**Product**
A two-hole ferrite cable core, sold bare. Customers thread their own wire or thin cable through it.

**Who needs it, and why**
- Makers of radio and television receivers, to match a 300 ohm aerial to a 75 ohm input.
- The same customers, as a choke against radio noise on thin cable.
- They want one stock item for both jobs.

**What it must do**
- Match 300 to 75 ohms from 30 to 200 MHz, with no more than three turns on the 75 ohm side. This applies to every core delivered.
- Carry signals of up to 50 mW, indoors, in still air.
- Let wire be threaded by hand without scraping its enamel.
- Sit steadily on a circuit board while it is soldered. Only its own winding or the customer's glue holds it.

**What it must fit**
- Holes to DIN 41279 shape G: 3.4 to 4.0 mm across, 5.6 to 6.1 mm between centres.
- Cable up to 3.4 mm across.
- Board space for the bare core: 16 x 16 mm, 10 mm high.
- Mass: 7 g at most, since the winding may be all that holds it.

**Safety**
- The customer's wire brings its own insulation. The core need not insulate.

**Volume and cost**
- 500,000 a year.
- Works cost: 0.15 euro each, packed.

**The maker**
- A soft-ferrite works.
- The budget covers one set of tools for this product.
- There is no labour for hand work on single cores, beyond checking and packing.

**Design reasoning**

**What 30 MHz asks of the core**

For a wideband transformer I want the winding's reactance to be at least four times the line impedance at the bottom of the band. At 75 ohms that is 300 ohms.

- Inductance needed at 30 MHz: 300 / (2π x 30 MHz) = 1.59 µH.
- With three turns, divide by 3²: 177 nH for one turn through both holes.

Fired ferrite varies, so I allow 30% either way on inductance. The nominal value must then be at least 177 / 0.7 = 253 nH.

Power does not set the size. At 50 mW into 75 ohms the winding sees 1.9 V, and the flux density in the web between the holes is about 0.2 mT at 30 MHz, far from saturation.

**Which ferrite**

| Grade | Result | Verdict |
|---|---|---|
| Manganese-zinc | High permeability, but most of it is gone by 30 MHz, and the material conducts | Out |
| Nickel-zinc, permeability about 800 | Good as a choke, but its permeability drops long before 200 MHz is reached, and loss takes over | Out |
| Nickel-zinc, permeability 20 | About 80 nH a turn in this body; the band would start near 66 MHz | Out |
| Nickel-zinc, permeability 80 | About 320 nH a turn; usable to 250 MHz | Chosen |

This grade's resistivity is high enough to make eddy currents negligible. Since the wire brings its own insulation, the core needs no coating, which helps the cost.

**One closed body or two halves**

Two halves would close round a cable that already has its plugs on, but nobody asks for that. Each flux loop would also cross two joints. The mean path round a hole is about 19 mm, which at permeability 80 equals 0.24 mm of air. Two joints of 0.02 mm would cost about 15% of the inductance, and the core would need ground faces and a clip. One solid body has no gap and nothing to grind.

**An outline that follows the holes**

I set the holes at 3.7 mm across and 5.85 mm apart, the middle of the standard's limits. That leaves a web of 5.85 - 3.7 = 2.15 mm. The other walls should be close to this, so that powder fills and shrinks evenly.

| Outline | Mass at 4.8 g/cm³ | Comment |
|---|---|---|
| Oval filling the room, 16 x 16 x 10 mm | 9.0 g | Over the mass limit, no room for scatter |
| Rectangular block, 14 x 14 x 8.25 mm | 6.3 g | Corners nearly 4 mm thick beside 2.2 mm walls; more powder |
| Oval with half-round sides, 14 x 14 x 8.25 mm | 5.3 g | Chosen |

The oval has 2.23 mm of wall at the sides and 2.28 mm above and below the holes. Its two flats are 5.75 mm wide and 12.4 mm long between the rounded ends, so it rests steadily either way up and offers a face for glue.

**How long**

Inductance rises in proportion to length. Two separate rings, 8.25 mm outside and 3.7 mm inside, would give 2 x 0.2 x 80 x 14 x ln(8.25/3.7) = 360 nH at 14 mm long. Here they share one web, so I estimate 320 nH, to be confirmed with a test winding. I rate the core at 330 nH ±30%, so the lowest core accepted has 231 nH.

At 10 mm long the estimate falls to 229 nH, and a core 30% low would start its band at 33 MHz. At 14 mm the lowest accepted core starts at 23 MHz.

**Getting 3.4 mm cable in without scraping**

Firing scatter of 2% gives holes of 3.63 to 3.77 mm, so the largest cable keeps about 0.23 mm of clearance at the smallest hole.

All four mouths have a bevel at 30° to the end face, 0.3 mm wide together with its blend. It opens the rim to 4.3 mm and catches a 3.4 mm cable that is up to 0.45 mm off centre. The cable end slides inwards as long as friction stays below tan 30° = 0.58. A radius of 0.3 mm blends the bevel into the hole, so the enamel meets no square corner.

**Making five a minute**

500,000 a year in one shift is about five cores a minute.

| Process | At this volume | Verdict |
|---|---|---|
| Diamond drilling a fired block | One minute at 30 euro an hour is already 0.50 euro | Out on cost |
| Extruding and cutting | Cheap holes, but mouths and edges need separate work on each core | Out on labour |
| Dry pressing and firing | One stroke forms holes, mouths and edges; one cavity keeps up | Chosen |

| Piece | Material | Process |
|---|---|---|
| Core, 1 off | Nickel-zinc ferrite, permeability 80 | Dry pressed, fired, tumbled |

Pressing asks these things of the shape:

- **One section along the holes.** The holes stand upright in the die, on two core rods, and need no draft.
- **Rounded ends from the punches.** The outer edges have a radius of 0.8 mm, because a sharp ferrite edge chips.
- **No feather edges on the punches.** As pressed, the edge radius and the bevels each stop on a flat land, 0.15 mm wide at fired size. Tumbling wears the lands' corners away.
- **Room for shrinkage.** At an expected 16%, the die is 14 / 0.84 = 16.7 mm wide and the rods are 4.4 mm across.
- **Wide limits.** Width and length may be 13.5 to 14.5 mm and thickness 8.0 to 8.5 mm. That is more than 2% scatter needs, so nothing is ground.

The pressed section is about 112 mm², so 100 to 150 MPa needs 11 to 17 kN, a small press.

**From powder to the customer's board**

No parts are bought in.

1. Press, fire and tumble the core, then wash and dry it.
2. Check for cracks; gauge the holes and outline.
3. Measure inductance with a test winding round the web.
4. Lay the cores on their flats in trays, because loose cores chip each other.
5. The customer threads the winding, sets the core on the board and solders the ends.

**Check against the brief**

| Target | Verdict |
|---|---|
| Band from 30 MHz with three turns | Met by calculation: 23 MHz at the lowest accepted inductance; the test winding checks it |
| Band up to 200 MHz | To be tested; the grade is rated to 250 MHz, but leakage and capacitance depend on the winding |
| 50 mW in still air | Met by calculation: about 8 K rise if all of it became heat, over 6 cm² of free surface at 10 W/m²K |
| Enamel not scraped | To be tested on tumbled samples |
| Sits steadily | Met: flats 5.75 x 12.4 mm, still 5 mm wide at the worst size limits |
| Holes to DIN 41279 shape G | Met: 3.63 to 3.77 mm across, 5.73 to 5.97 mm apart, with 2% scatter |
| Choke on thin cable | Not shown: one pass through one hole gives about 180 nH by the ring formula, or 34 ohms at 30 MHz; the brief names no impedance, so buyers must be asked for one and samples measured against it |
| Cable up to 3.4 mm | Met with 2% scatter, for a straight pass through one hole: 0.23 mm clearance; a hole at the standard's 3.4 mm limit would leave none, and the model still allows it, so its lower limit must be raised before release |
| Room 16 x 16 x 10 mm | Met: at most 14.5 x 14.5 x 8.5 mm |
| Mass 7 g | Met: 5.3 g, and 6.2 g at the worst size limits |
| No insulation needed | Met: uncoated, relying on the wire |
| 500,000 a year | One press cavity suffices at five strokes a minute; to be proven in production |
| 0.15 euro | Not costed; one pressing, no grinding and no coating serve it, but one worker at 30 euro an hour and five cores a minute already takes 0.10 euro a core; powder, firing, checks and packing must be costed before release |
| One tool set, no hand work | Met: one die set; cores are tumbled in bulk |

**Weak spots still open**

- A 3.4 mm cable that turns back through the second hole would have an inner bend radius of only 5.85/2 - 1.7 = 1.2 mm, so a full choke turn needs thinner cable. Whether a single pass is enough for the thickest cable is a question for the buyers.
- The tumbling time that removes the lands without spoiling the mouths must be found on first samples.
- The 16% shrinkage must be confirmed with the works' own powder before the die is cut.
- Ferrite is brittle. Shocks and rigid potting can crack it, and strong magnets can alter its properties. The data sheet must warn customers of this.

design.py (build123d, millimetres) builds the pieces and their assembly, and ends with product, the parts list, where each made piece names the folder of its shop programs. Its other words: bodies: what moves as one, the first standing still; order: each copy with the way it comes from, and how far; yearly: how many are made in a year; spec: the ratings, loads, sizes and flows of such a product.

FILE: design.py
"""Two-hole ferrite core for baluns, wideband transformers and cable chokes.

One piece of nickel-zinc ferrite, sold unwound. At a permeability of 80, one turn
round the web gives about 320 nH (rated 330 nH +-30%).
"""
from math import radians, sqrt, tan

from build123d import *


WIDTH = 14.0  # b, 13.5 to 14.5
THICKNESS = 8.25  # a, 8.0 to 8.5; the sides are half-round
LENGTH = 14.0  # h, 13.5 to 14.5
EDGE_R = 0.8  # outer edge of both ends

# The bores take the buyer's wire or cable, up to 3.4 across: DIN 41279 shape G.
BORE_D = 3.7  # d, 3.4 to 4.0
BORE_PITCH = 5.85  # c, 5.6 to 6.1
BORES = [(-BORE_PITCH / 2, 0), (BORE_PITCH / 2, 0)]

# The mouths lead the wire in and spare its enamel.
MOUTH_WIDTH = 0.3  # bevel, across the end face
MOUTH_ANGLE = 30  # to the end face
MOUTH_R = 0.3  # where the bevel runs into the bore
MOUTH_SLOPE = tan(radians(MOUTH_ANGLE))

LAND = 0.15  # flat rim of the punches at the die wall and core rods; its mark is tumbled off


def make_core():
    """Finished ferrite body, centred on the origin, with its bores along Y."""
    mouth_depth = MOUTH_WIDTH * MOUTH_SLOPE
    with BuildPart() as core:
        # Oval body with rounded ends
        with BuildSketch(Plane.XZ):
            SlotOverall(WIDTH, THICKNESS)
        extrude(amount=LENGTH / 2, both=True)
        fillet(core.faces().filter_by(Axis.Y).edges(), EDGE_R)

        # Two through bores; the web between them carries the winding
        with BuildSketch(Plane.XZ):
            with Locations(BORES):
                Circle(BORE_D / 2)
        extrude(amount=LENGTH / 2, both=True, mode=Mode.SUBTRACT)

        # Front mouths
        with BuildSketch(Plane.XZ.offset(LENGTH / 2 - mouth_depth)):
            with Locations(BORES):
                Circle(BORE_D / 2)
        mouths = extrude(amount=mouth_depth, taper=MOUTH_ANGLE - 90, mode=Mode.SUBTRACT)

        # Rear mouths like the front ones
        mirror(mouths, about=Plane.XZ, mode=Mode.SUBTRACT)

        # Each bevel is rounded into its bore
        circles = core.edges().filter_by(GeomType.CIRCLE).group_by(SortBy.RADIUS)
        fillet(circles.group(BORE_D / 2), MOUTH_R)
    return core.part


def pressed_core():
    """The core before tumbling: its edges stop on flat lands, so that no punch has a feather edge."""
    edge_land_depth = EDGE_R - sqrt(EDGE_R**2 - (EDGE_R - LAND) ** 2)
    mouth_land_depth = (MOUTH_WIDTH - LAND) * MOUTH_SLOPE
    with BuildPart() as pressed:
        add(make_core())

        # Lands along the die wall
        with BuildSketch(Plane.XZ):
            SlotOverall(WIDTH, THICKNESS)
            offset(amount=-EDGE_R, mode=Mode.SUBTRACT)
        extrude(amount=LENGTH / 2 - edge_land_depth, both=True)

        # Lands round the core rods
        with BuildSketch(Plane.XZ):
            with Locations(BORES):
                Circle(BORE_D / 2 + MOUTH_WIDTH)
                Circle(BORE_D / 2, mode=Mode.SUBTRACT)
        extrude(amount=LENGTH / 2 - mouth_land_depth, both=True)
    return pressed.part


if __name__ == "__main__":
    core = make_core()
    assembly = Compound(children=[
        Location((0, 0, THICKNESS / 2)) * core,  # Core-1
    ])

product = {
    "name": "Two-hole ferrite core",
    "yearly": 500000,
    "pieces": {"Core": {"folder": "core", "material": "ceramic ferrite NiZn", "finish": "#6e6269 ceramic"}},
    "bodies": {"core": ["Core-1"]},
    "order": [{"put": ["Core-1"]}],
    "spec": {
        "size": [WIDTH, LENGTH, THICKNESS],
        "grams": 5.3,
        "mates": [["Core-1", "DIN 41279 G bores"]],
        "hz": 250e6,  # rated top of a band that starts at 17 MHz with three turns at 75 ohms
        "cooling": "AN",  # still air
    },
}
